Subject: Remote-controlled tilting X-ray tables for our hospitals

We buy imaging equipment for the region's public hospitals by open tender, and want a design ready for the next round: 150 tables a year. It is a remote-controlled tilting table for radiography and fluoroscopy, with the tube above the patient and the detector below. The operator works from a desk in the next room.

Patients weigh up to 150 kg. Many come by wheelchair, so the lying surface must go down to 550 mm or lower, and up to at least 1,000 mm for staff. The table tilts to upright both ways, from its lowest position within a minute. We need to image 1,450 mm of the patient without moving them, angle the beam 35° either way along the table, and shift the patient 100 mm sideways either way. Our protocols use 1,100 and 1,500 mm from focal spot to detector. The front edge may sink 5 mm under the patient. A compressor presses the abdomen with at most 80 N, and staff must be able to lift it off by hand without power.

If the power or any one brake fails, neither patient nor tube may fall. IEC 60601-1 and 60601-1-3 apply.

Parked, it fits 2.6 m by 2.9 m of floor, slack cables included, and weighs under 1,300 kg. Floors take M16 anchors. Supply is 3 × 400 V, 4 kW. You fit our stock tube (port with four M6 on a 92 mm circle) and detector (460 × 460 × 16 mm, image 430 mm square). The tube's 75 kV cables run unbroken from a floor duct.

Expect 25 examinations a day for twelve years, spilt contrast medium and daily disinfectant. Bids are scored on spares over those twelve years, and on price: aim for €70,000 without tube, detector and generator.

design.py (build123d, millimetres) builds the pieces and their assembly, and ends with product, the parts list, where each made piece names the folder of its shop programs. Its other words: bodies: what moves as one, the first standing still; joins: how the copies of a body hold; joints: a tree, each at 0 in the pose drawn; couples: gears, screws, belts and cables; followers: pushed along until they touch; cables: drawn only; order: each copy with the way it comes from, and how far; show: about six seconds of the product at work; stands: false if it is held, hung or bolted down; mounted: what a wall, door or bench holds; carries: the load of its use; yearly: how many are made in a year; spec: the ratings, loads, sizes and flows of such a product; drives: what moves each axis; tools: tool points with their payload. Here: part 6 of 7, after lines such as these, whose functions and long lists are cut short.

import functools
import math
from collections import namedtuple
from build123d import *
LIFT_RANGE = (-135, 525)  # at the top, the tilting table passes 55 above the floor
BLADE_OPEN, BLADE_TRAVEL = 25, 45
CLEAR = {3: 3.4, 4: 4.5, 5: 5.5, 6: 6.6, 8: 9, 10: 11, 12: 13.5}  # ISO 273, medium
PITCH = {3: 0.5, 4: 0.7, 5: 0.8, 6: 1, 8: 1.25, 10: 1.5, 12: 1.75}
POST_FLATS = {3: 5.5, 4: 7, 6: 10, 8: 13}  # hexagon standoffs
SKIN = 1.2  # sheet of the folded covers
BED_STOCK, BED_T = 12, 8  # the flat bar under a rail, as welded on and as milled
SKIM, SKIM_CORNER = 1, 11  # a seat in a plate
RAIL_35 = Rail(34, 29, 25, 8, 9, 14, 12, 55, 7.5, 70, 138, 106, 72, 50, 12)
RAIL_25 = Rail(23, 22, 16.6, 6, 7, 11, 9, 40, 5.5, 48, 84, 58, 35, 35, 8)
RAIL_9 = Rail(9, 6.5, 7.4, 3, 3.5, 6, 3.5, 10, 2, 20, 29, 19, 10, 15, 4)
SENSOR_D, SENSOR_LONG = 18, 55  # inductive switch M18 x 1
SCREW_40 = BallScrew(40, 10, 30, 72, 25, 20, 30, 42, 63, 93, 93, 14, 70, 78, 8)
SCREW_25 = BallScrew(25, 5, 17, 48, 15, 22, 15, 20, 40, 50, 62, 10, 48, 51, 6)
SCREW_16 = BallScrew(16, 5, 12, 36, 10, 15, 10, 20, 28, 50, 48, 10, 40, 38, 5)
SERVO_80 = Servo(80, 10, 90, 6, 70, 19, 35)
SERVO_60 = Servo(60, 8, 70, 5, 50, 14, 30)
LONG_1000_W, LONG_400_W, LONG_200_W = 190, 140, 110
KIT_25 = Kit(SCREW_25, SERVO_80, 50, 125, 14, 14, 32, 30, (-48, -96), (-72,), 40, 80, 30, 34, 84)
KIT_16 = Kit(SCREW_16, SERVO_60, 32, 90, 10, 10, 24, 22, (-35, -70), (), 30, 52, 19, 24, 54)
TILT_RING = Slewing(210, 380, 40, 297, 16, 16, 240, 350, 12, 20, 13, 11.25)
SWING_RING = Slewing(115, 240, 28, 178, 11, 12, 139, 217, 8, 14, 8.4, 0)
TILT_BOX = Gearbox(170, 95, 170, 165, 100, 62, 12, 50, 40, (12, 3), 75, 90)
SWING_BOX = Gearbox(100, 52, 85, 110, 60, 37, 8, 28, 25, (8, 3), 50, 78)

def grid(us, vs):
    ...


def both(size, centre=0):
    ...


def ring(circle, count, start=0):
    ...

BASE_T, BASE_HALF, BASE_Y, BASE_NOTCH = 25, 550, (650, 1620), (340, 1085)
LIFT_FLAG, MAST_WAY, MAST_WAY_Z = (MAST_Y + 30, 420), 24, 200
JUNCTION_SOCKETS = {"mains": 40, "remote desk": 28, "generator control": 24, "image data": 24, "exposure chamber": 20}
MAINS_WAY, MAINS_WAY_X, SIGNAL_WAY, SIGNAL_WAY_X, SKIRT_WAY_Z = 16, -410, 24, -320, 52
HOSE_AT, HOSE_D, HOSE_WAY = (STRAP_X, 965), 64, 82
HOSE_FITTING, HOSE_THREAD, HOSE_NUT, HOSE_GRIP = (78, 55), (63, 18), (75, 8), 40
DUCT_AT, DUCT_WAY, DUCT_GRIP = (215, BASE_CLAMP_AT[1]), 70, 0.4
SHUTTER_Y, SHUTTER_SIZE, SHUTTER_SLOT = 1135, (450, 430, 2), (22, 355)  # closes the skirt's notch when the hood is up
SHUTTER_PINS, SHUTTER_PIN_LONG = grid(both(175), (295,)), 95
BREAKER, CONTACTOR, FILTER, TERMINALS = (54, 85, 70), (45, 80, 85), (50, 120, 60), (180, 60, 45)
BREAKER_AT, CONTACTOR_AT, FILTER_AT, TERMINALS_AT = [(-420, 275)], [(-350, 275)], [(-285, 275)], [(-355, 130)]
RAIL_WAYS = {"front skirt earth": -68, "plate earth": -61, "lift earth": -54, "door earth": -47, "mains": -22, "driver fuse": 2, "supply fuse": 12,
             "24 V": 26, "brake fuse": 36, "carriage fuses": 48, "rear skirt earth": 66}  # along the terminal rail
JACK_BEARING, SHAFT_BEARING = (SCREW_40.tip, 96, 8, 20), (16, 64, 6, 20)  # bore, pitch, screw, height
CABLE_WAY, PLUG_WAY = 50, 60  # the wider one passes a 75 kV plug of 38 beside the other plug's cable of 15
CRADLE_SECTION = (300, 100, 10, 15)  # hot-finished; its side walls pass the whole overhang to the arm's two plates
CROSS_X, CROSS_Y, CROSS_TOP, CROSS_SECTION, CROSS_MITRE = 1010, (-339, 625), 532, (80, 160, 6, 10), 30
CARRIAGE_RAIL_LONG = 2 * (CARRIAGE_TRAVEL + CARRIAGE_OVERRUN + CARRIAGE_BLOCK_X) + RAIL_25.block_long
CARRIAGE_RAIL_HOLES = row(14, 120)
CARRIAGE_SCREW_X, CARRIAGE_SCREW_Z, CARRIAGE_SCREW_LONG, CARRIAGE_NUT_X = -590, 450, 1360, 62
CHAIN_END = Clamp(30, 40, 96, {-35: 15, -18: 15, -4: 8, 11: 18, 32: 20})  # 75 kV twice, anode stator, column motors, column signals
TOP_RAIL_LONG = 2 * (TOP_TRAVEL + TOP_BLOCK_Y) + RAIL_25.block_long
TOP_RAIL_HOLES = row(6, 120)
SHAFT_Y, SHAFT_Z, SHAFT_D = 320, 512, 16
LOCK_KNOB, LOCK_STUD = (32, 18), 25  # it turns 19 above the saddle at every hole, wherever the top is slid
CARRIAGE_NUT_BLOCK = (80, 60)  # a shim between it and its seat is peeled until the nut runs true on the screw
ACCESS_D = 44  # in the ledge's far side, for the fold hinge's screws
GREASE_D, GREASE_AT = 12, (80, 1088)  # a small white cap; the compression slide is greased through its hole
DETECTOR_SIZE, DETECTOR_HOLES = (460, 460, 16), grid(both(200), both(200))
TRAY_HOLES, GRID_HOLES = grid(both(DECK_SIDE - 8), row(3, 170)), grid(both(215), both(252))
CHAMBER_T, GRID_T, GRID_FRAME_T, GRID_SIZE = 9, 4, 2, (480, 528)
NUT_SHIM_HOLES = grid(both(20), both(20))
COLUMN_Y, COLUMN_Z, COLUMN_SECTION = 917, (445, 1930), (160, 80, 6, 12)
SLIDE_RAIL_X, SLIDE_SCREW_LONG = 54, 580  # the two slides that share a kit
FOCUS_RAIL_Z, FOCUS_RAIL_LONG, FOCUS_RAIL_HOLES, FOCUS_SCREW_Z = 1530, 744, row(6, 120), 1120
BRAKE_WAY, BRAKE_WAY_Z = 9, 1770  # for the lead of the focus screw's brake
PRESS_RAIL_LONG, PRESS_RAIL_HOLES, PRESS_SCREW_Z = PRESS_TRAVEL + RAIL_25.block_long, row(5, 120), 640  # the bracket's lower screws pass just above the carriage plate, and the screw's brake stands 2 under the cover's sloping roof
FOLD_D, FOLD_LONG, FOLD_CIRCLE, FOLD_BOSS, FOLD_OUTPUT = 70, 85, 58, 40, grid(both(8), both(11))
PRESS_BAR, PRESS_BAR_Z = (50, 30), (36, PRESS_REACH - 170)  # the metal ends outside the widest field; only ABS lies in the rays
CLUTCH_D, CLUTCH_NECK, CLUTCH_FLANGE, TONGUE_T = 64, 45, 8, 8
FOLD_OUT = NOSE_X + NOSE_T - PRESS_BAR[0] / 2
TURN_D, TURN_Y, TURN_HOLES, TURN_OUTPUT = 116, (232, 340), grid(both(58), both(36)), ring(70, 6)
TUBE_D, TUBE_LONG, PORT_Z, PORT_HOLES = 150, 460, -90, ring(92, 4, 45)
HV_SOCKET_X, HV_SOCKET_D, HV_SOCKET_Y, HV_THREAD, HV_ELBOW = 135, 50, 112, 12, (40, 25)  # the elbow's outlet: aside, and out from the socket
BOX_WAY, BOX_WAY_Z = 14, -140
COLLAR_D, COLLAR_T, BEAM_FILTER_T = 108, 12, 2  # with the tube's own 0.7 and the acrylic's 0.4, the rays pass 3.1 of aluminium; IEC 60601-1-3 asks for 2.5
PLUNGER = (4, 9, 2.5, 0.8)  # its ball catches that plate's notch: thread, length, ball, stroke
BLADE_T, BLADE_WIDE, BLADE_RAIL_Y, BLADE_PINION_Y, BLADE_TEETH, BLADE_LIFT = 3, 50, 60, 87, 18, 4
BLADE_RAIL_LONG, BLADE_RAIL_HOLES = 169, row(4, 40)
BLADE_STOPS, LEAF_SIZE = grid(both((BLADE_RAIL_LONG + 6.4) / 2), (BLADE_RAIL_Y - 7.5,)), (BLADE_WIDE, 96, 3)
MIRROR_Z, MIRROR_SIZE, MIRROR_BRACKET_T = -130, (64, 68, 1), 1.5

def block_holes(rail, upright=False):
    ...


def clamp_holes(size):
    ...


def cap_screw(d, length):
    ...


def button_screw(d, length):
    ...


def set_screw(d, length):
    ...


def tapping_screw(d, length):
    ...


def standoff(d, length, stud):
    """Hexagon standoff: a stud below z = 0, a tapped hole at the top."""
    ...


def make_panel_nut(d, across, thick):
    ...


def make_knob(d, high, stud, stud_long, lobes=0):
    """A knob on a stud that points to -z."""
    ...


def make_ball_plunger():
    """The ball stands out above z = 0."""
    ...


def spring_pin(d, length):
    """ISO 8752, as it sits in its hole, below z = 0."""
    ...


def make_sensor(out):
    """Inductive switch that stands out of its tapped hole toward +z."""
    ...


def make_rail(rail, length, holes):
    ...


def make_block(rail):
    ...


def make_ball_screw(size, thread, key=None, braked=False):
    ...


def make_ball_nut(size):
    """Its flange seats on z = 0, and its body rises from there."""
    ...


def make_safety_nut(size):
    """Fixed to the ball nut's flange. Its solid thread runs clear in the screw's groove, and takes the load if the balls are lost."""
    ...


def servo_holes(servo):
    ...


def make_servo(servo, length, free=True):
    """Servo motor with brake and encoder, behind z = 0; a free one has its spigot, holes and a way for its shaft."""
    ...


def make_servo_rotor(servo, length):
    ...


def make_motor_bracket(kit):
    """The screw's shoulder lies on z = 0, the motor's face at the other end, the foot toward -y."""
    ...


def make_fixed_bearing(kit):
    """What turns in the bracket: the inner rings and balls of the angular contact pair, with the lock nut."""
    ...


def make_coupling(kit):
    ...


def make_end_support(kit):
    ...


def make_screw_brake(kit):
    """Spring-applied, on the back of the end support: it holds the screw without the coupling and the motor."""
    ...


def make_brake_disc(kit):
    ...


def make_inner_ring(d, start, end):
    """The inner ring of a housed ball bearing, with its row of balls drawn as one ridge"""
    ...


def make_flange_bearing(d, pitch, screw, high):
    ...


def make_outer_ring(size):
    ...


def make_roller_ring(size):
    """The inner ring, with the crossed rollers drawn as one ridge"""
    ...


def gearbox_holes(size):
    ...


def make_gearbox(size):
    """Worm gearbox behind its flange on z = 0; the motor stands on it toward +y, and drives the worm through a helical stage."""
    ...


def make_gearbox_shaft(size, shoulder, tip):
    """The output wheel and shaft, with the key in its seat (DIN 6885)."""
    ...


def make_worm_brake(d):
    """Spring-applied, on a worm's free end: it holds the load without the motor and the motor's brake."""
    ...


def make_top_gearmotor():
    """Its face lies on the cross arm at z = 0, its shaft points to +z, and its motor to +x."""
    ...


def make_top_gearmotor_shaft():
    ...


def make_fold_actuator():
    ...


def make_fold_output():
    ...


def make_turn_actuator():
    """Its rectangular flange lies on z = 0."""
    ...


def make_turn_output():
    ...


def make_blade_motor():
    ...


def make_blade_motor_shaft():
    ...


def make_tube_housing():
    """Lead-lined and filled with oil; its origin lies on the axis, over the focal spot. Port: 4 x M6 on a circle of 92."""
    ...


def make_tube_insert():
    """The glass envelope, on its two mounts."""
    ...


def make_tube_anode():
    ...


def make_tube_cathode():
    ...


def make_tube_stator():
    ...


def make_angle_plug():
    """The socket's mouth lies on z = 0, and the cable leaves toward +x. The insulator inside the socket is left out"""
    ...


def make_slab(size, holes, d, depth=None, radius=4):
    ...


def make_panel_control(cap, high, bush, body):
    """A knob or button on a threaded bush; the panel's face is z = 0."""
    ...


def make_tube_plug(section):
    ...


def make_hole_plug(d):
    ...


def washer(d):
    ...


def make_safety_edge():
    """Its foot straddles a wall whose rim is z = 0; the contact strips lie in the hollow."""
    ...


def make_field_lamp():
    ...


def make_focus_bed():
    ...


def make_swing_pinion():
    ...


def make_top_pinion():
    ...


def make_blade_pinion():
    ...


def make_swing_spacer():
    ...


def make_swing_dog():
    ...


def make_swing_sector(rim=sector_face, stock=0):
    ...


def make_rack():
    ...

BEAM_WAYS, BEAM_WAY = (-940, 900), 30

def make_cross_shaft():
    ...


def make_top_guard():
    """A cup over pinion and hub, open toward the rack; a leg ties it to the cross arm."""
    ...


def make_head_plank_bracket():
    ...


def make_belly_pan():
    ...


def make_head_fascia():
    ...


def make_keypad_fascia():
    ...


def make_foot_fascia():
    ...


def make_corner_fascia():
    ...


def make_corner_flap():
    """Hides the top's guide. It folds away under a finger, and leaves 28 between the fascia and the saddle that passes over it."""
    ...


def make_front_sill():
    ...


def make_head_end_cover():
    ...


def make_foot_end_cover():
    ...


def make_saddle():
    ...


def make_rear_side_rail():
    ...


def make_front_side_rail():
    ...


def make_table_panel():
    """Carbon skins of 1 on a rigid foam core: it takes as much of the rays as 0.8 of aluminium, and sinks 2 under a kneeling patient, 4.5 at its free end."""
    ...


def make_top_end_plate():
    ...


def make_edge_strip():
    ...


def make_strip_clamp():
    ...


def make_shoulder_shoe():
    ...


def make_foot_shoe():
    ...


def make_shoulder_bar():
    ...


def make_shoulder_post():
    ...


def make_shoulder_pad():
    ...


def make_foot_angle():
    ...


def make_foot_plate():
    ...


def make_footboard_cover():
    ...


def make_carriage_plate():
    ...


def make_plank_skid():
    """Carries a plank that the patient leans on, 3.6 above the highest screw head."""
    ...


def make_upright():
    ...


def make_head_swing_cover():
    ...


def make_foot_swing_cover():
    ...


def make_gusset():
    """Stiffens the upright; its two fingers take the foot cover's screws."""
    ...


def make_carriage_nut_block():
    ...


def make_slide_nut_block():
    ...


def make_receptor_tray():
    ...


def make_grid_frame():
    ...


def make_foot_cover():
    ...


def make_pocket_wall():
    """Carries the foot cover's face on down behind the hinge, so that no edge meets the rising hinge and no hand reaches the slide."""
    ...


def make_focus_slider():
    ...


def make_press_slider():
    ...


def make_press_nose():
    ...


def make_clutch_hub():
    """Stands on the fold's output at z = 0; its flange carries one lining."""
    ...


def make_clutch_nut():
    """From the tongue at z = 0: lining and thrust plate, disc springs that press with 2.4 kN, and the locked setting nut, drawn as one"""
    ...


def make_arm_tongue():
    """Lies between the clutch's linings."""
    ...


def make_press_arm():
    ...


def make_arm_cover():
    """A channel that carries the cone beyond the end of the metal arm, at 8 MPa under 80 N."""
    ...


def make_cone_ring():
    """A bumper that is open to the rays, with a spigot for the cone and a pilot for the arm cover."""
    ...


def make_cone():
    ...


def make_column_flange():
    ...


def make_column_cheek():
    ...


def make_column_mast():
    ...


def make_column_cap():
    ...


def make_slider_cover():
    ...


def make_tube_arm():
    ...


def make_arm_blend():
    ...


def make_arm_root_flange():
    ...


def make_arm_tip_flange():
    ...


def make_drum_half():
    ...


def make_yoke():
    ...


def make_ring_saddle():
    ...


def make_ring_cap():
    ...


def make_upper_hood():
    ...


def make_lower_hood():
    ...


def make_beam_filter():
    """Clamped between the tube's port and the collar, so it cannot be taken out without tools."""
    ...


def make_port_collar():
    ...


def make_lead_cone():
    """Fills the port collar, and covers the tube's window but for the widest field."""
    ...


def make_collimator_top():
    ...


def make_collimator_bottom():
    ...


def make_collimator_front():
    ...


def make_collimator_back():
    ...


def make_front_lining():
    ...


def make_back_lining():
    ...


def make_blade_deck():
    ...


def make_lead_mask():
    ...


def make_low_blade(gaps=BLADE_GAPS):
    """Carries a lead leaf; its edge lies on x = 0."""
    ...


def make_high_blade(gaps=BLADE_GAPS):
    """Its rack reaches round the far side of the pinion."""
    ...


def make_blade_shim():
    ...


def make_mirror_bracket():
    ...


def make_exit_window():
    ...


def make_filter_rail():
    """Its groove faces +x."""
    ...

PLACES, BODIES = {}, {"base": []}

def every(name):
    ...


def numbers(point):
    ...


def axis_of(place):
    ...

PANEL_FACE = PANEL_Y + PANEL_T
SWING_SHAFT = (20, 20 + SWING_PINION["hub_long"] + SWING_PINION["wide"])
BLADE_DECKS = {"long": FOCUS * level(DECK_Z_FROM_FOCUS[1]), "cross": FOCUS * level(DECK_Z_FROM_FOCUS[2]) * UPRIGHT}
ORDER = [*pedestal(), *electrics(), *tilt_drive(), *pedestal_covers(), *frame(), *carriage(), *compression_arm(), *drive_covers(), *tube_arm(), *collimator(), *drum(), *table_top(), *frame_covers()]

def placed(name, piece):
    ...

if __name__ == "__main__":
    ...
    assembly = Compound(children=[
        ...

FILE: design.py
        *placed("Head plank bracket", make_head_plank_bracket()),  # Head plank bracket
        *placed("Carriage switch", make_sensor(43)),  # Carriage switch
        *placed("Tube plug", make_tube_plug(CROSS_SECTION)),  # Tube plug
        *placed("Carriage rail", make_rail(RAIL_25, CARRIAGE_RAIL_LONG, CARRIAGE_RAIL_HOLES)),  # Carriage rail
        *placed("Top rail", make_rail(RAIL_25, TOP_RAIL_LONG, TOP_RAIL_HOLES)),  # Top rail
        *placed("Size 25 block", make_block(RAIL_25)),  # Size 25 block
        *placed("Carriage ball screw", make_ball_screw(KIT_25.screw, CARRIAGE_SCREW_LONG, braked=True)),  # Carriage ball screw
        *placed("Carriage ball nut", make_ball_nut(KIT_25.screw)),  # Carriage ball nut
        *placed("Carriage safety nut", make_safety_nut(KIT_25.screw)),  # Carriage safety nut
        *placed("Carriage motor bracket", make_motor_bracket(KIT_25)),  # Carriage motor bracket
        *placed("Carriage fixed bearing", make_fixed_bearing(KIT_25)),  # Carriage fixed bearing
        *placed("Carriage coupling", make_coupling(KIT_25)),  # Carriage coupling
        *placed("Carriage end support", make_end_support(KIT_25)),  # Carriage end support
        *placed("Carriage end bearing", make_inner_ring(KIT_25.screw.tip, 0, KIT_25.screw.tip_long)),  # Carriage end bearing
        *placed("Carriage screw brake", make_screw_brake(KIT_25)),  # Carriage screw brake
        *placed("Carriage brake disc", make_brake_disc(KIT_25)),  # Carriage brake disc
        *placed("Carriage nut block", make_carriage_nut_block()),  # Carriage nut block
        *placed("Nut shim", make_slab((*CARRIAGE_NUT_BLOCK, SKIM), NUT_SHIM_HOLES, CLEAR[8])),  # Nut shim
        *placed("Carriage motor", make_servo(SERVO_80, LONG_1000_W)),  # Carriage motor
        *placed("Carriage rotor", make_servo_rotor(SERVO_80, LONG_1000_W)),  # Carriage rotor
        *placed("Cross shaft", make_cross_shaft()),  # Cross shaft
        *placed("Top pinion", make_top_pinion()),  # Top pinion
        *placed("Top guard", make_top_guard()),  # Top guard
        *placed("Top gearmotor", make_top_gearmotor()),  # Top gearmotor
        *placed("Top gearmotor shaft", make_top_gearmotor_shaft()),  # Top gearmotor shaft
        *placed("Shaft bearing", make_flange_bearing(*SHAFT_BEARING)),  # Shaft bearing
        *placed("Shaft race", make_inner_ring(SHAFT_D + 0.04, 2, SHAFT_BEARING[3])),  # Shaft race
        *placed("Belly pan", make_belly_pan()),  # Belly pan
        *placed("Front sill", make_front_sill()),  # Front sill
        *placed("Head fascia", make_head_fascia()),  # Head fascia
        *placed("Keypad fascia", make_keypad_fascia()),  # Keypad fascia
        *placed("Foot fascia", make_foot_fascia()),  # Foot fascia
        *placed("Corner fascia", make_corner_fascia()),  # Corner fascia
        *placed("Corner flap", make_corner_flap()),  # Corner flap
        *placed("Head end cover", make_head_end_cover()),  # Head end cover
        *placed("Foot end cover", make_foot_end_cover()),  # Foot end cover
        *placed("Carriage plate", make_carriage_plate()),  # Carriage plate
        *placed("Upright", make_upright()),  # Upright
        *placed("Gusset", make_gusset()),  # Gusset
        *placed("Plank skid", make_plank_skid()),  # Plank skid
        *placed("Receptor tray", make_receptor_tray()),  # Receptor tray
        *placed("Grid frame", make_grid_frame()),  # Grid frame
        *placed("Detector", make_slab(DETECTOR_SIZE, DETECTOR_HOLES, 5, 8)),  # Detector
        *placed("Exposure chamber", make_slab((*GRID_SIZE, CHAMBER_T), GRID_HOLES, CLEAR[4])),  # Exposure chamber
        *placed("Scatter grid", make_slab((*GRID_SIZE, GRID_T), GRID_HOLES, CLEAR[4])),  # Scatter grid
        *placed("Foot cover", make_foot_cover()),  # Foot cover
        *placed("Pocket wall", make_pocket_wall()),  # Pocket wall
        *placed("Safety edge", make_safety_edge()),  # Safety edge
        *placed("Hole plug", make_hole_plug(ACCESS_D)),  # Hole plug
        *placed("Grease cap", make_hole_plug(GREASE_D)),  # Grease cap
        *placed("Compression rail", make_rail(RAIL_25, PRESS_RAIL_LONG, PRESS_RAIL_HOLES)),  # Compression rail

        *placed("Slide ball screw", make_ball_screw(KIT_16.screw, SLIDE_SCREW_LONG, braked=True)),  # Slide ball screw
        *placed("Slide ball nut", make_ball_nut(KIT_16.screw)),  # Slide ball nut
        *placed("Slide safety nut", make_safety_nut(KIT_16.screw)),  # Slide safety nut
        *placed("Slide motor bracket", make_motor_bracket(KIT_16)),  # Slide motor bracket
        *placed("Slide fixed bearing", make_fixed_bearing(KIT_16)),  # Slide fixed bearing
        *placed("Slide coupling", make_coupling(KIT_16)),  # Slide coupling
        *placed("Slide end support", make_end_support(KIT_16)),  # Slide end support
        *placed("Slide end bearing", make_inner_ring(KIT_16.screw.tip, 0, KIT_16.screw.tip_long)),  # Slide end bearing
        *placed("Slide screw brake", make_screw_brake(KIT_16)),  # Slide screw brake
        *placed("Slide brake disc", make_brake_disc(KIT_16)),  # Slide brake disc
        *placed("Slide nut block", make_slide_nut_block()),  # Slide nut block
        *placed("Compression motor", make_servo(SERVO_60, LONG_200_W)),  # Compression motor
        *placed("Compression rotor", make_servo_rotor(SERVO_60, LONG_200_W)),  # Compression rotor
        *placed("Compression slider", make_press_slider()),  # Compression slider
        *placed("Compression nose", make_press_nose()),  # Compression nose
        *placed("Fold actuator", make_fold_actuator()),  # Fold actuator
        *placed("Fold output", make_fold_output()),  # Fold output
        *placed("Clutch hub", make_clutch_hub()),  # Clutch hub
        *placed("Clutch nut", make_clutch_nut()),  # Clutch nut
        *placed("Arm tongue", make_arm_tongue()),  # Arm tongue
        *placed("Compression arm", make_press_arm()),  # Compression arm
        *placed("Arm cover", make_arm_cover()),  # Arm cover
        *placed("Cone ring", make_cone_ring()),  # Cone ring
        *placed("Cone", make_cone()),  # Cone
        *placed("Swing gearbox", make_gearbox(SWING_BOX)),  # Swing gearbox
        *placed("Swing gearbox shaft", make_gearbox_shaft(SWING_BOX, *SWING_SHAFT)),  # Swing gearbox shaft
        *placed("Swing motor", make_servo(SERVO_60, LONG_400_W, False)),  # Swing motor
        *placed("Swing worm brake", make_worm_brake(SWING_BOX.brake)),  # Swing worm brake
        *placed("Swing pinion", make_swing_pinion()),  # Swing pinion
        *placed("Swing bearing outer ring", make_outer_ring(SWING_RING)),  # Swing bearing outer ring
        *placed("Swing bearing inner ring", make_roller_ring(SWING_RING)),  # Swing bearing inner ring
        *placed("Head swing cover", make_head_swing_cover()),  # Head swing cover
        *placed("Foot swing cover", make_foot_swing_cover()),  # Foot swing cover
        *placed("Swing spacer", make_swing_spacer()),  # Swing spacer
        *placed("Swing sector", make_swing_sector()),  # Swing sector
        *placed("Swing dog", make_swing_dog()),  # Swing dog
        *placed("Swing switch", make_sensor(14)),  # Swing switch
        *placed("Column flange", make_column_flange()),  # Column flange
        *placed("Column cheek", make_column_cheek()),  # Column cheek
        *placed("Column mast", make_column_mast()),  # Column mast
        *placed("Focus bed", make_focus_bed()),  # Focus bed
        *placed("Column cap", make_column_cap()),  # Column cap
        *placed("Focus rail", make_rail(RAIL_25, FOCUS_RAIL_LONG, FOCUS_RAIL_HOLES)),  # Focus rail
        *placed("Focus motor", make_servo(SERVO_60, LONG_400_W)),  # Focus motor
        *placed("Focus rotor", make_servo_rotor(SERVO_60, LONG_400_W)),  # Focus rotor
        *placed("Focus slider", make_focus_slider()),  # Focus slider
        *placed("Slider cover", make_slider_cover()),  # Slider cover
        *placed("Tube arm", make_tube_arm()),  # Tube arm
        *placed("Arm blend", make_arm_blend()),  # Arm blend
        *placed("Arm root flange", make_arm_root_flange()),  # Arm root flange
        *placed("Arm tip flange", make_arm_tip_flange()),  # Arm tip flange
        *placed("Drum half", make_drum_half()),  # Drum half
        *placed("Turn actuator", make_turn_actuator()),  # Turn actuator
        *placed("Turn output", make_turn_output()),  # Turn output
        *placed("Yoke", make_yoke()),  # Yoke
        *placed("Ring saddle", make_ring_saddle()),  # Ring saddle
        *placed("Ring cap", make_ring_cap()),  # Ring cap
        *placed("Port collar", make_port_collar()),  # Port collar
        *placed("Beam filter", make_beam_filter()),  # Beam filter
        *placed("Tube housing", make_tube_housing()),  # Tube housing
        *placed("Tube insert", make_tube_insert()),  # Tube insert
        *placed("Tube anode", make_tube_anode()),  # Tube anode
        *placed("Tube cathode", make_tube_cathode()),  # Tube cathode
        *placed("Tube stator", make_tube_stator()),  # Tube stator
        *placed("Angle plug", make_angle_plug()),  # Angle plug
        *placed("Upper hood", make_upper_hood()),  # Upper hood
        *placed("Lower hood", make_lower_hood()),  # Lower hood
        *placed("Collimator top", make_collimator_top()),  # Collimator top
        *placed("Collimator bottom", make_collimator_bottom()),  # Collimator bottom
        *placed("Collimator front", make_collimator_front()),  # Collimator front
        *placed("Collimator back", make_collimator_back()),  # Collimator back
        *placed("Blade deck", make_blade_deck()),  # Blade deck
        *placed("Low blade", make_low_blade()),  # Low blade
        *placed("High blade", make_high_blade()),  # High blade
        *placed("Blade shim", make_blade_shim()),  # Blade shim
        *placed("Blade pinion", make_blade_pinion()),  # Blade pinion
        *placed("Mirror bracket", make_mirror_bracket()),  # Mirror bracket
        *placed("Exit window", make_exit_window()),  # Exit window
        *placed("Filter rail", make_filter_rail()),  # Filter rail
        *placed("Ball plunger", make_ball_plunger()),  # Ball plunger
        *placed("Blade rail", make_rail(RAIL_9, BLADE_RAIL_LONG, BLADE_RAIL_HOLES)),  # Blade rail
        *placed("Size 9 block", make_block(RAIL_9)),  # Size 9 block
        *placed("Blade motor", make_blade_motor()),  # Blade motor
        *placed("Blade motor shaft", make_blade_motor_shaft()),  # Blade motor shaft
        *placed("Lead leaf", make_slab(LEAF_SIZE, (), 0, radius=0.5)),  # Lead leaf
        *placed("Lead cone", make_lead_cone()),  # Lead cone
        *placed("Lead mask", make_lead_mask()),  # Lead mask
        *placed("Front lining", make_front_lining()),  # Front lining
        *placed("Back lining", make_back_lining()),  # Back lining
        *placed("Mirror", make_slab(MIRROR_SIZE, (), 0)),  # Mirror
        *placed("Field lamp", make_field_lamp()),  # Field lamp
        *placed("Collimator knob", make_panel_control(30, 20, 10, 22)),  # Collimator knob
        *placed("Lamp button", make_panel_control(18, 8, 10, 22)),  # Lamp button
        *placed("Panel nut", make_panel_nut(10, 16, 5)),  # Panel nut
        *placed("Rack", make_rack()),  # Rack
        *placed("Saddle", make_saddle()),  # Saddle
        *placed("Rear side rail", make_rear_side_rail()),  # Rear side rail
        *placed("Front side rail", make_front_side_rail()),  # Front side rail
        *placed("Table panel", make_table_panel()),  # Table panel
        *placed("Top end plate", make_top_end_plate()),  # Top end plate
        *placed("Edge strip", make_edge_strip()),  # Edge strip
        *placed("Strip clamp", make_strip_clamp()),  # Strip clamp
        *placed("Shoulder shoe", make_shoulder_shoe()),  # Shoulder shoe
        *placed("Foot shoe", make_foot_shoe()),  # Foot shoe
        *placed("Shoulder bar", make_shoulder_bar()),  # Shoulder bar
        *placed("Shoulder post", make_shoulder_post()),  # Shoulder post
        *placed("Shoulder pad", make_shoulder_pad()),  # Shoulder pad
        *placed("Foot angle", make_foot_angle()),  # Foot angle
        *placed("Foot plate", make_foot_plate()),  # Foot plate
        *placed("Footboard cover", make_footboard_cover()),  # Footboard cover
        *placed("Shoe knob", make_knob(40, 20, 8, 20, 6)),  # Shoe knob
        *placed("Pad knob", make_knob(24, 34, 8, 22)),  # Pad knob
        *placed("Footboard knob", make_knob(40, 16, 6, 12)),  # Footboard knob
        *placed("Foot lock knob", make_knob(*LOCK_KNOB, 8, LOCK_STUD, 6)),  # Foot lock knob
        *placed("Washer M4", washer(4)),  # Washer M4
        *placed("Nut M4", make_panel_nut(4, 7, 3.2)),  # Nut M4
        *placed("Washer M5", washer(5)),  # Washer M5
        *placed("Washer M6", washer(6)),  # Washer M6
        *placed("Spring pin 5x36", spring_pin(5, 36)),  # Spring pin 5x36
        *placed("Spring pin 5x60", spring_pin(5, 60)),  # Spring pin 5x60
        *placed("Spring pin 8x20", spring_pin(8, 20)),  # Spring pin 8x20
        *placed("Sheet screw", tapping_screw(3.5, 6.5)),  # Sheet screw
        *placed("Button screw M4x6", button_screw(4, 6)),  # Button screw M4x6
        *placed("Button screw M4x10", button_screw(4, 10)),  # Button screw M4x10
        *placed("Button screw M4x16", button_screw(4, 16)),  # Button screw M4x16
        *placed("Button screw M5x8", button_screw(5, 8)),  # Button screw M5x8
        *placed("Button screw M5x10", button_screw(5, 10)),  # Button screw M5x10
        *placed("Button screw M5x12", button_screw(5, 12)),  # Button screw M5x12
        *placed("Button screw M5x16", button_screw(5, 16)),  # Button screw M5x16
        *placed("Button screw M5x20", button_screw(5, 20)),  # Button screw M5x20
        *placed("Button screw M6x10", button_screw(6, 10)),  # Button screw M6x10
        *placed("Button screw M6x16", button_screw(6, 16)),  # Button screw M6x16
        *placed("Button screw M6x20", button_screw(6, 20)),  # Button screw M6x20
        *placed("Button screw M8x30", button_screw(8, 30)),  # Button screw M8x30
        *placed("Button screw M8x35", button_screw(8, 35)),  # Button screw M8x35
        *placed("Cap screw M3x6", cap_screw(3, 6)),  # Cap screw M3x6
        *placed("Cap screw M3x10", cap_screw(3, 10)),  # Cap screw M3x10
        *placed("Cap screw M4x8", cap_screw(4, 8)),  # Cap screw M4x8
        *placed("Cap screw M4x20", cap_screw(4, 20)),  # Cap screw M4x20
        *placed("Cap screw M4x25", cap_screw(4, 25)),  # Cap screw M4x25
        *placed("Cap screw M4x30", cap_screw(4, 30)),  # Cap screw M4x30
        *placed("Cap screw M4x35", cap_screw(4, 35)),  # Cap screw M4x35
        *placed("Cap screw M4x40", cap_screw(4, 40)),  # Cap screw M4x40
        *placed("Cap screw M5x10", cap_screw(5, 10)),  # Cap screw M5x10
        *placed("Cap screw M5x12", cap_screw(5, 12)),  # Cap screw M5x12
        *placed("Cap screw M5x16", cap_screw(5, 16)),  # Cap screw M5x16
        *placed("Cap screw M5x20", cap_screw(5, 20)),  # Cap screw M5x20
        *placed("Cap screw M5x25", cap_screw(5, 25)),  # Cap screw M5x25
        *placed("Cap screw M5x30", cap_screw(5, 30)),  # Cap screw M5x30
        *placed("Cap screw M5x60", cap_screw(5, 60)),  # Cap screw M5x60
        *placed("Cap screw M6x12", cap_screw(6, 12)),  # Cap screw M6x12
        *placed("Cap screw M6x16", cap_screw(6, 16)),  # Cap screw M6x16
        *placed("Cap screw M6x20", cap_screw(6, 20)),  # Cap screw M6x20
        *placed("Cap screw M6x22", cap_screw(6, 22)),  # Cap screw M6x22
        *placed("Cap screw M6x25", cap_screw(6, 25)),  # Cap screw M6x25
        *placed("Cap screw M6x30", cap_screw(6, 30)),  # Cap screw M6x30
        *placed("Cap screw M6x40", cap_screw(6, 40)),  # Cap screw M6x40
        *placed("Cap screw M6x55", cap_screw(6, 55)),  # Cap screw M6x55
        *placed("Cap screw M6x70", cap_screw(6, 70)),  # Cap screw M6x70
        *placed("Cap screw M6x100", cap_screw(6, 100)),  # Cap screw M6x100
        *placed("Cap screw M8x20", cap_screw(8, 20)),  # Cap screw M8x20
        *placed("Cap screw M8x25", cap_screw(8, 25)),  # Cap screw M8x25
        *placed("Cap screw M8x30", cap_screw(8, 30)),  # Cap screw M8x30
        *placed("Cap screw M8x40", cap_screw(8, 40)),  # Cap screw M8x40
        *placed("Cap screw M8x45", cap_screw(8, 45)),  # Cap screw M8x45
        *placed("Cap screw M10x16", cap_screw(10, 16)),  # Cap screw M10x16
        *placed("Cap screw M10x35", cap_screw(10, 35)),  # Cap screw M10x35
        *placed("Cap screw M10x140", cap_screw(10, 140)),  # Cap screw M10x140
        *placed("Cap screw M12x16", cap_screw(12, 16)),  # Cap screw M12x16
        *placed("Cap screw M12x25", cap_screw(12, 25)),  # Cap screw M12x25
        *placed("Cap screw M12x30", cap_screw(12, 30)),  # Cap screw M12x30
        *placed("Cap screw M12x40", cap_screw(12, 40)),  # Cap screw M12x40
        *placed("Cap screw M12x45", cap_screw(12, 45)),  # Cap screw M12x45
        *placed("Cap screw M12x50", cap_screw(12, 50)),  # Cap screw M12x50
        *placed("Cap screw M12x70", cap_screw(12, 70)),  # Cap screw M12x70
        *placed("Cap screw M12x90", cap_screw(12, 90)),  # Cap screw M12x90
        *placed("Set screw M3x5", set_screw(3, 5)),  # Set screw M3x5
        *placed("Set screw M6x10", set_screw(6, 10)),  # Set screw M6x10
        *placed("Set screw M6x12", set_screw(6, 12)),  # Set screw M6x12
        *placed("Set screw M8x16", set_screw(8, 16)),  # Set screw M8x16
        *placed("Standoff M3x6", standoff(3, 6, 6)),  # Standoff M3x6
        *placed("Standoff M3x10", standoff(3, 10, 6)),  # Standoff M3x10
        *placed("Standoff M4x80", standoff(4, 80, 8)),  # Standoff M4x80
        *placed("Standoff M4x85", standoff(4, 85, 8)),  # Standoff M4x85
        *placed("Standoff M6x25", standoff(6, 25, 8)),  # Standoff M6x25
        *placed("Standoff M6x40", standoff(6, 40, 8)),  # Standoff M6x40
        *placed("Standoff M6x55", standoff(6, 55, 8)),  # Standoff M6x55
        *placed("Standoff M8x95", standoff(8, 95, 8)),  # Standoff M8x95
    ])

STEEL, SHEET, ALU, ALU_SHEET, PROFILE = "mild steel S235", "steel DC01", "aluminium 6061-T6", "aluminium 5052-H32", "aluminium 6063-T6"
DARK, GREY, WARM, STONE, LILAC, CREAM = "#34343a paint", "#c9c5c2 paint", "#9b948e paint", "#c2beb8 paint", "#a9a6b4 paint", "#ebe7db paint"
CREAM_ABS, WARM_ABS, MOTOR = "#ebe7db plastic", "#a39e96 plastic", "#4d6078 paint"
GUIDE_35, GUIDE_25 = "linear guide, size 35, long blocks with wipers", "linear guide, size 25, blocks with wipers"
JACK_UNIT = "worm gearbox 15:1 with thrust bearings and a spring brake 4 Nm, and servo motor 1 kW with brake and encoder"
# Tilt: 5.1 Nm x 250 x 0.47 x 8 x 0.97 = 4650 Nm. Swing: 1.27 Nm x 280 x 0.42 x 12.2 x 0.97 = 1770 Nm.
TILT_UNIT = "helical worm gearbox 250:1, self-locking worm 62:1 with a spring brake 10 Nm, and induction motor 0.75 kW with brake and encoder"
SWING_UNIT = "helical worm gearbox 280:1, self-locking worm 70:1 with a spring brake 4 Nm, and servo motor 400 W with brake and encoder"
TOP_UNIT = "DC motor 24 V 90 W with worm gearbox and encoder, 32 Nm at 7.5 rpm"
TURN_UNIT = "strain wave actuator size 25, 100:1, 24 V, with brake, encoder and driver"
FOLD_UNIT = "high-torque strain wave actuator size 17, 100:1, 24 V, with brake, encoder, torque sensor and driver"
BLADE_UNIT = "DC motor 24 V 3 W with gearbox 25 mm and encoder"
TUBE_UNIT = "X-ray tube assembly 150 kV with rotating anode, own filtration 0.7 mm Al"
LIFT_SCREW, CARRIAGE_SCREW, SLIDE_SCREW = (f"ball screw {size.d} x {size.lead}, ends machined, with flanged nut and safety nut" for size in (SCREW_40, SCREW_25, SCREW_16))
CARRIAGE_END, SLIDE_END = (f"end support with floating bearing, bore {size.tip}, and spring brake {torque} Nm, 24 V" for size, torque in ((SCREW_25, 5), (SCREW_16, 1.3)))
CLUTCH_UNIT = "friction torque limiter with disc springs, set to 39 Nm"
KEYPAD_UNIT = "membrane keypad, 18 keys, with angle display and RS-485, 24 V"


def made(folder, material, finish):
    return {"folder": folder, "material": material, "finish": finish}


def bought(name, finish, grams, **more):
    return {"bought": name, "finish": finish, "grams": grams, **more}


def steel(name, **more):
    return {"bought": name, "finish": "steel", "material": "bearing steel 100Cr6", **more}


def tapped(points, d, start, end, pitch=None):
    return [{"male": False, "d": d, "pitch": pitch or PITCH[d], "from": numbers((*point, start)), "to": numbers((*point, end))} for point in points]


def screwed(d, pitch, start, end):
    return {"male": True, "d": d, "pitch": pitch, "from": list(start), "to": list(end)}


def stud(d, long, pitch=None):
    return [screwed(d, pitch or PITCH[d], (0, 0, 0), (0, 0, -long))]


def block_threads(rail):
    return tapped(block_holes(rail), rail.screw, rail.top, rail.top - rail.deep)


def ring_threads(size):
    return tapped(ring(size.inner_circle, size.count), size.screw, size.wide, 0)


def bracket_threads(kit):
    return tapped(servo_holes(kit.servo), kit.servo.screw, -kit.long, kit.wall - kit.long)


def switch(out):
    return bought(f"inductive switch M18 x 1, 24 V, PNP, opening, set {out} out", "brass", 70, threads=stud(SENSOR_D, SENSOR_LONG - out, 1))


def grommet(hole, wall):
    return {"bought": f"slit rubber grommet for a hole of {hole} in a wall of {wall}", "finish": "black rubber", "material": "rubber"}


def servo_name(watts):
    return f"servo motor {watts} W, 3000 rpm, with brake and encoder"


def post(d, length, long):
    return {"bought": f"hexagon standoff M{d} x {length}, male and female", "finish": "zinc steel", "material": STEEL,
            "threads": stud(d, long) + tapped([(0, 0)], d, length, length - min(2.5 * d, length - 2))}


HV_THREADS = [screwed(HV_SOCKET_D, 1.5, (x, HV_SOCKET_Y - HV_THREAD - 3, 0), (x, HV_SOCKET_Y, 0)) for x in both(HV_SOCKET_X)]
# Cap screws are of class 12.9. Every screw and standoff in metal goes in with thread locker.
STANDARDS = {"Cap screw": "ISO4762", "Button screw": "ISO7380", "Set screw": "ISO4026"}
PIECES = {
    # Base and pedestal
    "Base plate": made("base_plate", STEEL, DARK),
    "Mast": made("mast", STEEL, DARK),
    "Mast cap": made("mast_cap", STEEL, DARK),
    "Lift bed": made("lift_bed", STEEL, DARK),
    "Head plate": made("head_plate", STEEL, DARK),
    "Lift plate": made("lift_plate", STEEL, DARK),
    "Lift rib": made("lift_rib", STEEL, DARK),
    "Lift stiffener": made("lift_stiffener", STEEL, DARK),
    "Nut shelf": made("nut_shelf", STEEL, DARK),
    "Hood strap": made("hood_strap", STEEL, DARK),
    "Hose plate": made("hose_plate", STEEL, DARK),
    "Electrics plate": made("electrics_plate", STEEL, "zinc steel"),
    "Shutter": made("shutter", SHEET, DARK),
    "Front skirt": made("front_skirt", SHEET, DARK),
    "Rear skirt": made("rear_skirt", SHEET, DARK),
    "Service door": made("service_door", SHEET, DARK),
    "Hood front": made("hood_front", SHEET, GREY),
    "Hood back": made("hood_back", SHEET, GREY),
    "Hood hatch": made("hood_hatch", SHEET, GREY),
    "Hood cap": made("hood_cap", "ABS", "#dcd9dc plastic"),
    "Control board": made("control_board", "FR4", "green"),
    "Lift rail": steel(GUIDE_35),
    "Size 35 block": steel(GUIDE_35, threads=block_threads(RAIL_35)),
    "Size 35 stopper": {"bought": "stopper block with urethane pad for linear guides, size 35", "finish": "blackened steel", "material": "steel C45"},
    "Size 25 stopper": {"bought": "stopper block with urethane pad for linear guides, size 25", "finish": "blackened steel", "material": "steel C45"},
    "Shutter track": {"bought": "sliding door track for 2 mm panels, cut to length", "finish": "black plastic", "material": "PVC"},
    "Vent mesh": bought("woven wire mesh, cut to size", "blackened steel", 90),
    "Lift switch": switch(18),
    "Lift gearbox": bought(JACK_UNIT, MOTOR, 9500),
    "Lift motor": bought(JACK_UNIT, "black paint", 4300),
    "Lift worm brake": bought(JACK_UNIT, "black paint", 1000),
    "Lift worm wheel": bought(JACK_UNIT, "steel", 2900),
    "Lift ball screw": steel(LIFT_SCREW),
    "Lift ball nut": steel(LIFT_SCREW),
    "Lift safety nut": steel(LIFT_SCREW),
    "Lift top bearing": steel("flange ball bearing unit, bore 30"),
    "Lift top race": steel("flange ball bearing unit, bore 30"),
    # Electrics
    "Tilt inverter": bought("frequency inverter 3 x 400 V 1.1 kW with encoder input, brake output and safe torque off", "dark grey plastic", 1200),
    "Large servo driver": bought("servo driver 3 x 400 V 1 kW, 9 A peak, with brake output and safe torque off", "black plastic", 1400),
    "Servo driver": bought("servo driver 230 V 400 W, 8 A peak, with brake output and safe torque off", "black plastic", 900),
    "Power supply": bought("enclosed power supply 230 V to 24 V 20 A", "aluminium", 1100),
    "Circuit breaker": bought("circuit breaker 3 pole 16 A", "light grey plastic", 380),
    "Contactor": bought("contactor 3 pole 18 A, coil 24 V", "dark grey plastic", 480),
    "Mains filter": bought("mains filter 3 x 400 V 16 A", "aluminium", 700),
    "Terminal rail": bought("terminal rail 4 mm2, with earth terminals and fuse terminals for 230 V and 24 V", "light grey plastic", 450),
    "Earth lug": bought("ring terminal M4, 2.5 mm2", "brass", 2),
    "Toothed washer": bought("toothed lock washer M4, DIN 6798", "zinc steel", 0.3),
    "Link terminals": bought("terminal block with keyed plugs", "light grey plastic", 70),
    "Plug box": bought("screened distribution box with a gland M25 and seven keyed round sockets M17", "black paint", 420),
    "Loom clamp": bought("cable clamp for five cables", "black plastic", 40, material="PA6"),
    "Hose clamp": bought("hose clamp 46, DIN 3015", "black plastic", 90, material="PA6"),
    "Base hose clamp": bought(f"hose clamp {HOSE_D}, DIN 3015", "black plastic", 200, material="PA6"),
    "Tube cable clamp": bought("cable clamp for four cables", "black plastic", 42, material="PA6"),
    "Mast clamp": bought("cable clamp for two cables", "black plastic", 24, material="PA6"),
    "Chain end": bought("end bracket with strain relief for an energy chain 40 x 112, R 100, with opening bars", "black plastic", 130, threads=tapped(clamp_holes(CHAIN_END), 5, 0, 12)),
    "Chain tray": made("chain_tray", "galvanised steel DX51D", "zinc steel"),
    "Large grommet": grommet(CABLE_WAY, 6),
    "Beam grommet": grommet(BEAM_WAY, 6),
    "Mast grommet": grommet(MAST_WAY, 8),
    "Small grommet": grommet(BOX_WAY, SKIN),
    "Mains grommet": grommet(MAINS_WAY, SKIN),
    "Signal grommet": grommet(SIGNAL_WAY, SKIN),
    "Cradle grommet": grommet(PLUG_WAY, CRADLE_SECTION[2]),
    "Column grommet": grommet(PLUG_WAY, COLUMN_SECTION[2]),
    "Hub liner": {"bought": "rubber edge trim for a wall of 13, cut to length", "finish": "black rubber", "material": "rubber"},
    "Cradle liner": {"bought": "rubber edge trim for a wall of 6, cut to length", "finish": "black rubber", "material": "rubber"},
    "Duct bush": {"bought": f"slit rubber cable bush for a hole of {DUCT_WAY}, {BASE_T} long", "finish": "black rubber", "material": "rubber"},
    "Hose fitting": bought(f"divisible hose fitting M63 x 1.5 for corrugated hose {HOSE_D}", "black plastic", 110, material="PA6", threads=stud(*HOSE_THREAD, 1.5)),
    "Hose fitting nut": bought("divisible lock nut M63 x 1.5", "black plastic", 16, material="PA6", threads=tapped([(0, 0)], HOSE_THREAD[0], 0, HOSE_NUT[1], 1.5)),
    "Cap grommet": grommet(PLUG_WAY, COLUMN_SECTION[2] + SKIN),
    "Brake grommet": grommet(BRAKE_WAY, BED_T + COLUMN_SECTION[2]),
    "Junction box": bought(f"sheet steel terminal box with main switch and sockets for {', '.join(JUNCTION_SOCKETS)}", GREY, 2900),
    "Keypad": bought(KEYPAD_UNIT, "white plastic", 90),
    "Angle display": bought(KEYPAD_UNIT, "black plastic", 3),
    "Stop button": bought("emergency stop button 22 mm, two opening contacts", "#3a1416 plastic", 60, threads=stud(22, 10, 1)),
    "Stop button nut": bought("panel nut M22 x 1", "black plastic", 3, threads=tapped([(0, 0)], 22, 0, 5, 1)),
    # Tilt
    "Tilt gearbox": bought(TILT_UNIT, MOTOR, 22000, threads=tapped(gearbox_holes(TILT_BOX), TILT_BOX.screw, 0, -2 * TILT_BOX.screw)),
    "Tilt gearbox shaft": steel(TILT_UNIT),
    "Tilt motor": bought(TILT_UNIT, MOTOR, 10500),
    "Tilt brake": bought(TILT_UNIT, "black paint", 3000),
    "Tilt worm brake": bought(TILT_UNIT, "black paint", 1500),
    "Tilt encoder": bought(TILT_UNIT, "aluminium", 300),
    "Tilt pinion": made("tilt_pinion", "alloy steel 42CrMo4", "steel"),
    "End switch": switch(36),
    "Tilt bearing outer ring": steel("crossed roller bearing 210 x 380 x 40, sealed"),
    "Tilt bearing inner ring": steel("crossed roller bearing 210 x 380 x 40, sealed", threads=ring_threads(TILT_RING)),
    "Tilt spacer": made("tilt_spacer", STEEL, "steel"),
    "Tilt sector": made("tilt_sector", "alloy steel 42CrMo4", "steel"),
    "Tilt dog": made("tilt_dog", STEEL, "blackened steel"),
    # Frame
    "Hub": made("hub", STEEL, WARM),
    "Hub cap": made("hub_cap", STEEL, WARM),
    "Arm back": made("arm_back", STEEL, WARM),
    "Arm band": made("arm_band", STEEL, WARM),
    "Arm front": made("arm_front", STEEL, WARM),
    "Arm lid": made("arm_lid", STEEL, WARM),
    "Cradle": made("cradle", STEEL, DARK),
    "Cradle end": made("cradle_end", STEEL, DARK),
    "Beam gusset": made("beam_gusset", STEEL, DARK),
    "Rear beam": made("rear_beam", STEEL, DARK),
    "Foot arm": made("foot_arm", STEEL, DARK),
    "Head arm": made("head_arm", STEEL, DARK),
    "Front beam": made("front_beam", STEEL, DARK),
    "Fascia rib": made("fascia_rib", STEEL, DARK),
    "Carriage bed": made("carriage_bed", STEEL, DARK),
    "Bracket bed": made("bracket_bed", STEEL, DARK),
    "Support bed": made("support_bed", STEEL, DARK),
    "Top bed": made("top_bed", STEEL, DARK),
    "Plank": made("plank", PROFILE, "aluminium"),
    "Foot plank bracket": made("foot_plank_bracket", STEEL, DARK),
    "Head plank bracket": made("head_plank_bracket", STEEL, DARK),
    "Carriage switch": switch(43),
    "Tube plug": bought("ribbed tube plug 160 x 80", "black plastic", 70, material="HDPE"),
    "Carriage rail": steel(GUIDE_25),
    "Top rail": steel(GUIDE_25),
    "Size 25 block": steel(GUIDE_25, threads=block_threads(RAIL_25)),
    "Carriage ball screw": steel(CARRIAGE_SCREW),
    "Carriage ball nut": steel(CARRIAGE_SCREW),
    "Carriage safety nut": steel(CARRIAGE_SCREW),
    "Carriage motor bracket": bought("motor bracket with fixed bearing, bore 17", "black paint", 1900, threads=bracket_threads(KIT_25)),
    "Carriage fixed bearing": steel("motor bracket with fixed bearing, bore 17"),
    "Carriage coupling": bought("clamp coupling 19 / 15", "aluminium", 130),
    "Carriage end support": steel(CARRIAGE_END),
    "Carriage end bearing": steel(CARRIAGE_END),
    "Carriage screw brake": bought(CARRIAGE_END, "black paint", 650),
    "Carriage brake disc": steel(CARRIAGE_END),
    "Carriage nut block": made("carriage_nut_block", ALU, "aluminium"),
    "Nut shim": {"bought": "laminated shim 1 mm, peels in layers of 0.05, cut to size", "finish": "brass", "material": "brass C260"},
    "Carriage motor": bought(servo_name(1000), "black paint", 3300),
    "Carriage rotor": bought(servo_name(1000), "steel", 1000),
    "Cross shaft": made("cross_shaft", "steel C45", "steel"),
    "Top pinion": made("top_pinion", "steel C45", "steel"),
    "Top guard": made("top_guard", "PA12", "light grey plastic"),
    "Top gearmotor": bought(TOP_UNIT, "aluminium", 2600),
    "Top gearmotor shaft": steel(TOP_UNIT),
    "Shaft bearing": steel("flange ball bearing unit, bore 16"),
    "Shaft race": steel("flange ball bearing unit, bore 16"),
    "Belly pan": made("belly_pan", ALU_SHEET, DARK),
    "Front sill": made("front_sill", ALU_SHEET, DARK),
    "Head fascia": made("head_fascia", ALU_SHEET, LILAC),
    "Keypad fascia": made("keypad_fascia", ALU_SHEET, LILAC),
    "Foot fascia": made("foot_fascia", ALU_SHEET, "#d6d3d8 paint"),
    "Corner fascia": made("corner_fascia", ALU_SHEET, LILAC),
    "Corner flap": {"bought": "self-adhesive rubber angle 25 x 14 x 2, cut to length", "finish": "#a9a6b4 plastic", "material": "rubber EPDM"},
    "Head end cover": made("head_end_cover", ALU_SHEET, CREAM),
    "Foot end cover": made("foot_end_cover", "ABS", CREAM_ABS),
    # Carriage and compression unit
    "Carriage plate": made("carriage_plate", STEEL, STONE),
    "Upright": made("upright", STEEL, STONE),
    "Gusset": made("gusset", STEEL, STONE),
    "Plank skid": made("plank_skid", "acetal (POM)", "white plastic"),
    "Receptor tray": made("receptor_tray", ALU_SHEET, "aluminium"),
    "Grid frame": made("grid_frame", ALU_SHEET, "aluminium"),
    "Detector": bought("flat-panel detector 430 x 430, 24 V", "dark grey plastic", 6500, threads=tapped(DETECTOR_HOLES, 5, 0, 8)),
    "Exposure chamber": bought("three-field ionisation chamber", "light grey plastic", 1200),
    "Scatter grid": bought("anti-scatter grid 10:1", "black plastic", 2000),
    "Foot cover": made("foot_cover", "ABS", WARM_ABS),
    "Pocket wall": made("pocket_wall", SHEET, WARM),
    "Safety edge": bought("safety edge 9 x 20 to ISO 13856-2, opening contact, self-adhesive foot for a 3 mm wall, cut to length", WARM_ABS, 40, material="rubber EPDM"),
    "Hole plug": bought("hole plug 44", WARM_ABS, 5, material="HDPE"),
    "Grease cap": bought(f"hole plug {GREASE_D}", "white plastic", 1, material="HDPE"),
    "Compression rail": steel(GUIDE_25),
    "Slide ball screw": steel(SLIDE_SCREW),
    "Slide ball nut": steel(SLIDE_SCREW),
    "Slide safety nut": steel(SLIDE_SCREW),
    "Slide motor bracket": bought("motor bracket with fixed bearing, bore 12", "black paint", 800, threads=bracket_threads(KIT_16)),
    "Slide fixed bearing": steel("motor bracket with fixed bearing, bore 12"),
    "Slide coupling": bought("clamp coupling 14 / 10", "aluminium", 55),
    "Slide end support": steel(SLIDE_END),
    "Slide end bearing": steel(SLIDE_END),
    "Slide screw brake": bought(SLIDE_END, "black paint", 280),
    "Slide brake disc": steel(SLIDE_END),
    "Slide nut block": made("slide_nut_block", ALU, "aluminium"),
    "Compression motor": bought(servo_name(200), "black paint", 1100),
    "Compression rotor": bought(servo_name(200), "steel", 300),
    "Compression slider": made("press_slider", PROFILE, "aluminium"),
    "Compression nose": made("press_nose", ALU, "aluminium"),
    "Fold actuator": bought(FOLD_UNIT, "black paint", 900, threads=tapped(ring(FOLD_CIRCLE, 4, 45), 4, 0, -10)),
    "Fold output": bought(FOLD_UNIT, "steel", 350, threads=tapped(FOLD_OUTPUT, 5, FOLD_OUT, FOLD_OUT - 13)),
    "Clutch hub": bought(CLUTCH_UNIT, "blackened steel", 720, threads=[screwed(CLUTCH_NECK, 1.5, (0, 0, PRESS_BAR[0] - 8), (0, 0, 0))]),
    "Clutch nut": bought(CLUTCH_UNIT, "blackened steel", 200, threads=tapped([(0, 0)], CLUTCH_NECK, -12, -22, 1.5)),
    "Arm tongue": made("arm_tongue", STEEL, "blackened steel"),
    "Compression arm": made("press_arm", ALU, "black paint"),
    "Arm cover": made("arm_cover", "ABS", CREAM_ABS),
    "Cone ring": made("cone_ring", "ABS", "black plastic"),
    "Cone": made("cone", "ABS", CREAM_ABS),
    # Column
    "Swing gearbox": bought(SWING_UNIT, MOTOR, 5500, threads=tapped(gearbox_holes(SWING_BOX), SWING_BOX.screw, 0, -2 * SWING_BOX.screw)),
    "Swing gearbox shaft": steel(SWING_UNIT),
    "Swing motor": bought(SWING_UNIT, "black paint", 1900),
    "Swing worm brake": bought(SWING_UNIT, "black paint", 1000),
    "Swing pinion": made("swing_pinion", "alloy steel 42CrMo4", "steel"),
    "Swing bearing outer ring": steel("crossed roller bearing 115 x 240 x 28, sealed"),
    "Swing bearing inner ring": steel("crossed roller bearing 115 x 240 x 28, sealed", threads=ring_threads(SWING_RING)),
    "Head swing cover": made("head_swing_cover", "ABS", WARM_ABS),
    "Foot swing cover": made("foot_swing_cover", "ABS", WARM_ABS),
    "Swing spacer": made("swing_spacer", STEEL, "steel"),
    "Swing sector": made("swing_sector", "alloy steel 42CrMo4", "steel"),
    "Swing dog": made("swing_dog", STEEL, "blackened steel"),
    "Swing switch": switch(14),
    "Column flange": made("column_flange", STEEL, STONE),
    "Column cheek": made("column_cheek", STEEL, STONE),
    "Column mast": made("column_mast", STEEL, STONE),
    "Focus bed": made("focus_bed", STEEL, STONE),
    "Column cap": made("column_cap", SHEET, "#a69b98 paint"),
    "Focus rail": steel(GUIDE_25),
    "Focus motor": bought(servo_name(400), "black paint", 1450),

    "Focus rotor": bought(servo_name(400), "steel", 450),
    "Focus slider": made("focus_slider", PROFILE, "aluminium"),
    "Slider cover": made("slider_cover", SHEET, STONE),
    "Tube arm": made("tube_arm", STEEL, STONE),
    "Arm blend": made("arm_blend", "PA12", "#c2beb8 plastic"),
    "Arm root flange": made("arm_root_flange", STEEL, STONE),
    "Arm tip flange": made("arm_tip_flange", STEEL, STONE),
    "Drum half": made("drum_half", "ABS", CREAM_ABS),
    # Tube head
    "Turn actuator": bought(TURN_UNIT, "black paint", 2900),
    "Turn output": bought(TURN_UNIT, "steel", 1100, threads=tapped(TURN_OUTPUT, 8, TURN_Y[1] - TURN_Y[0], TURN_Y[1] - TURN_Y[0] - 16)),
    "Yoke": made("yoke", ALU, "aluminium"),
    "Ring saddle": made("ring_saddle", ALU, "aluminium"),
    "Ring cap": made("ring_cap", ALU, "aluminium"),
    "Port collar": made("port_collar", ALU, "aluminium"),
    "Beam filter": made("beam_filter", "aluminium 1050-H14", "aluminium"),
    "Tube housing": bought(TUBE_UNIT, "light grey paint", 16000, threads=tapped(PORT_HOLES, 6, PORT_Z, PORT_Z + 15) + HV_THREADS),
    "Tube insert": bought(TUBE_UNIT, "clear", 1100),
    "Tube anode": bought(TUBE_UNIT, "copper", 2100),
    "Tube cathode": bought(TUBE_UNIT, "steel", 300),
    "Tube stator": bought(TUBE_UNIT, "copper", 3500),
    "Angle plug": bought("right-angle plug 75 kV, IEC 60526, with a ring nut that comes off", "black plastic", 350, threads=tapped([(0, 0)], HV_SOCKET_D, -HV_THREAD, 0, 1.5)),
    "Upper hood": made("upper_hood", "ABS", CREAM_ABS),
    "Lower hood": made("lower_hood", "ABS", CREAM_ABS),
    "Collimator top": made("collimator_top", STEEL, DARK),
    "Collimator bottom": made("collimator_bottom", STEEL, DARK),
    "Collimator front": made("collimator_front", SHEET, CREAM),
    "Collimator back": made("collimator_back", SHEET, CREAM),
    "Blade deck": made("blade_deck", STEEL, "zinc steel"),
    "Low blade": made("low_blade", "brass C260", "brass"),
    "High blade": made("high_blade", "brass C260", "brass"),
    "Blade shim": made("blade_shim", ALU_SHEET, "aluminium"),
    "Blade pinion": made("blade_pinion", "brass C360", "brass"),
    "Mirror bracket": made("mirror_bracket", ALU_SHEET, "aluminium"),
    "Exit window": made("exit_window", "acrylic", "clear"),
    "Filter rail": made("filter_rail", ALU, "black paint"),
    "Ball plunger": bought("spring plunger with ball, M4 x 9, hexagon socket", "blackened steel", 0.6, threads=stud(*PLUNGER[:2])),
    "Blade rail": steel("miniature linear guide, size 9"),
    "Size 9 block": steel("miniature linear guide, size 9", threads=block_threads(RAIL_9)),
    "Blade motor": bought(BLADE_UNIT, "steel", 85, threads=tapped(grid(both(8.5), (0,)), 3, 0, -4.5)),
    "Blade motor shaft": steel(BLADE_UNIT),
    "Lead leaf": bought("lead sheet 3 mm, cut to size", "dark grey paint", 163),
    "Lead cone": bought(f"lead aperture {COLLAR_T} mm for a tube port, cut to size", "dark grey paint", 314),
    "Lead mask": bought("lead sheet 3 mm, cut with a window", "dark grey paint", 990),
    "Front lining": bought("self-adhesive lead sheet 1 mm, cut 600 long", "dark grey paint", 1480),
    "Back lining": bought("self-adhesive lead sheet 1 mm, cut 465 long", "dark grey paint", 1170),
    "Mirror": bought("film mirror 64 x 68", "chrome", 4, material="acrylic"),
    "Field lamp": bought("field lamp with one diode, 24 V 10 W, on its heat sink", "aluminium", 70, threads=tapped(grid(both(14), (0,)), 4, 0, -9)),
    "Collimator knob": bought("rotary encoder with knob", "#f6f3ea plastic", 20, threads=stud(10, 10, 0.75)),
    "Lamp button": bought("push button 24 V", "#8d8a84 plastic", 8, threads=stud(10, 10, 0.75)),
    "Panel nut": {"bought": "ISO4035 M10x0.75"},
    # Table top
    "Rack": made("rack", "steel C45", "steel"),
    "Saddle": made("saddle", ALU, "black paint"),
    "Rear side rail": made("rear_side_rail", PROFILE, "aluminium"),
    "Front side rail": made("front_side_rail", PROFILE, "aluminium"),
    "Table panel": bought("carbon-foam sandwich sheet 15 mm, radiolucent, with a white face, cut to size", "#ece3e0 plastic", 6800),
    "Top end plate": made("top_end_plate", ALU, CREAM),
    "Edge strip": made("edge_strip", "PVC", "#35c49a plastic"),
    "Strip clamp": made("strip_clamp", PROFILE, CREAM),
    "Shoulder shoe": made("shoulder_shoe", PROFILE, CREAM),
    "Foot shoe": made("foot_shoe", PROFILE, "#55524d paint"),
    "Shoulder bar": made("shoulder_bar", ALU, CREAM),
    "Shoulder post": made("shoulder_post", ALU, "aluminium"),
    "Shoulder pad": made("shoulder_pad", "foam", CREAM_ABS),
    "Foot angle": made("foot_angle", ALU, "#55524d paint"),
    "Foot plate": made("foot_plate", ALU, CREAM),
    "Footboard cover": made("footboard_cover", "ABS", CREAM_ABS),
    "Shoe knob": bought("star knob 40 with stud M8 x 20", "black plastic", 30, threads=stud(8, 20)),
    "Pad knob": bought("knurled knob 24 with stud M8 x 22", "#4a4742 plastic", 22, threads=stud(8, 22)),
    "Footboard knob": bought("knurled knob 40 with stud M6 x 12", "black plastic", 20, threads=stud(6, 12)),
    "Foot lock knob": bought(f"star knob {LOCK_KNOB[0]} with stud M8 x {LOCK_STUD}", "black plastic", 24, threads=stud(8, LOCK_STUD)),
    # Standoffs and screws
    "Washer M4": {"bought": "ISO7089 M4"},
    "Nut M4": {"bought": "ISO4032 M4"},
    "Washer M5": {"bought": "ISO7089 M5"},
    "Washer M6": {"bought": "ISO7089 M6"},
    "Spring pin 5x36": {"bought": "slotted spring pin ISO 8752 5 x 36", "finish": "blackened steel", "material": "spring steel"},
    "Spring pin 5x60": {"bought": "slotted spring pin ISO 8752 5 x 60", "finish": "blackened steel", "material": "spring steel"},
    "Spring pin 8x20": {"bought": "slotted spring pin ISO 8752 8 x 20", "finish": "blackened steel", "material": "spring steel"},
    "Sheet screw": {"bought": "TAPPING 3.5x6.5"},
    "Standoff M3x6": post(3, 6, 6),
    "Standoff M3x10": post(3, 10, 6),
    "Standoff M4x80": post(4, 80, 8),
    "Standoff M4x85": post(4, 85, 8),
    "Standoff M6x25": post(6, 25, 8),
    "Standoff M6x40": post(6, 40, 8),
    "Standoff M6x55": post(6, 55, 8),
    "Standoff M8x95": post(8, 95, 8),
    **{name: {"bought": name.replace(kind, standard)} for name in PLACES for kind, standard in STANDARDS.items() if name.startswith(kind)},
}


def joined(how, *pairs):
    """Each pair names two pieces; copies pair off in turn, or all go to a single one."""
    joins = []
    for pair in pairs:
        a, b = (every(name) if name in PLACES else [name] for name in pair)
        joins += [[a[k % len(a)], b[k % len(b)], how] for k in range(max(len(a), len(b)))]
    return joins


def joint(name, kind, on_body, moves, at, way, limits=None, **more):
    return {"name": name, "type": kind, "on": on_body, "moves": moves, "at": numbers(at), "axis": numbers(way), **({"range": list(limits)} if limits else {}), **more}


def drive(name, case, output, rated, peak, speed, brake=True):
    return {"joint": name, "by": [case, output], "rated": rated, "peak": peak, "speed": speed, "brake": brake}


def spindle(name, on_body, at, way):
    return joint(name, "hinge", on_body, name, at, way)


def screw_couple(name, slide, screw, nut, size):
    return {"follows": name, "drive": slide, "ratio": -360 / size.lead, "between": [screw, nut], "unit": True}


SHUTTER_TRAVEL = SHUTTER_PINS[0][1] + POST_FLATS[8] / 2 + LIFT_RANGE[1] - SHUTTER_SLOT[1]
BLADE_RANGE = (-BLADE_OPEN, BLADE_TRAVEL - BLADE_OPEN)
BLADE_WAYS = {pair: axis_of(deck * Rot(0, 90, 0)) for pair, deck in BLADE_DECKS.items()}
BLADE_MM_PER_DEGREE = math.pi * BLADE_TEETH / 360

# Supply rails
#   3 x 400 V, 16 A: junction box with main switch, terminal rail, breaker, filter, contactor; from there the inverter and the two large servo drivers.
#   230 V: one phase and neutral from behind the contactor through the driver fuse (6 A), looped through the three small servo drivers; and from before it through the supply fuse (4 A) to the power supply.
#   24 V, 20 A: power supply to the control board (fuses 10 A and 3 A), and by fuse terminals to the brake outputs of all six drivers (6.3 A, looped), strain wave actuators (8 A) and detector (2 A).
#   75 kV twice, and the anode's stator with the tube's thermal switch, 230 V, 6 A: three unbroken cables from the generator to the tube, in the hoses and the chain; they are drawn from the floor duct on.
#   Earth: from the terminal rail to the lugs on electrics plate, skirts and service door, and in the looms to those on lift plate, hood, hatch, frame, top, upright and column; tube and motors by a core of their cables.
# Drives and inputs
#   RS-485 and safe torque off: from the board's Drivers plug, looped through servo drivers 3, 2 and 1, the inverter and both large servo drivers.
#   Lift, 1 kW, 9 A peak: large servo driver 2, with encoder and both brakes; lift cable, brake lead. Its two switches: control board, switch leads.
#   Tilt, 0.75 kW, 4 A peak: inverter, with encoder and both brakes; tilt loom, which also takes the two tilt switches to the board.
#   Carriage, 1 kW, 9 A peak: large servo driver 1, with brake and encoder; carriage loom. Its screw's brake, on the same driver, and its two switches: frame loom.
#   Swing and focus, 400 W, and compression, 200 W, 8 A peak: servo drivers 1 to 3, with encoders, brakes and the second brakes of swing worm and both slides' screws; motor loom. The compression screw's brake shares its motor's plug.
#   Swing switch: control board; safety edge: the limit input of servo driver 3, which then only lets the slide rise; signal loom.
#   Table top, 24 V, 6 A peak: the control board's reversing relays and speed transistor, encoder to the board; frame loom.
#   Fold and tube turn: their own drivers, with enable and RS-485 from the board; signal loom, and a lead in the hoses.
#   Blades, 24 V, 0.3 A: the board's two bridges; field lamp, lamp button and the ten lines of the five knobs: the board's output and inputs; signal loom, head lead.
#   Keypad: RS-485; frame loom. Remote desk: 24 V, RS-485 and its stop button; generator: RS-485 and exposure enable; a cable each from the board to the junction box.
#   Detector's image data and exposure chamber's signal: signal loom, and on to their sockets in the junction box, for the image computer and the generator.
#   The stop buttons of table and desk lie in series. They feed the contactor's coil, the drivers' safe torque off, the enable of actuators and generator, and the top's relays, so all of them drop and the brakes close.
#   Each of the seven end switches drops the contactor without the controller. They all open past the joints' ranges, so only a fault trips one.
# Grommets and hoses are slit, and clamps, fitting and chain open, so the 75 kV cables go in with their plugs on.
# A loom's cores, and the cables in the column's hoses, are drawn as one strand, and the energy chain as three hoses
def cable(d, finish, *legs):
    """Each leg names a link, then points on it, each with the way that the cable runs there."""
    return {"d": d, "finish": finish, "through": [[body, numbers(point), numbers(Vector(way).normalized())] for body, *stations in legs for point, way in stations]}


def terminal(size, at, across=0, up=0):
    return (at[0] + across, PANEL_FACE + size[2], at[1] - size[1] * 0.2 + up)


def rail_in(way):
    return terminal(TERMINALS, TERMINALS_AT[0], RAIL_WAYS[way], -6)


def rail_out(way):
    return terminal(TERMINALS, TERMINALS_AT[0], RAIL_WAYS[way], 6)


def mains_terminal(size, at, across):
    return terminal(size, at, across, -20)


def brake_terminal(size, at, across):
    return terminal(size, at, across, 20)
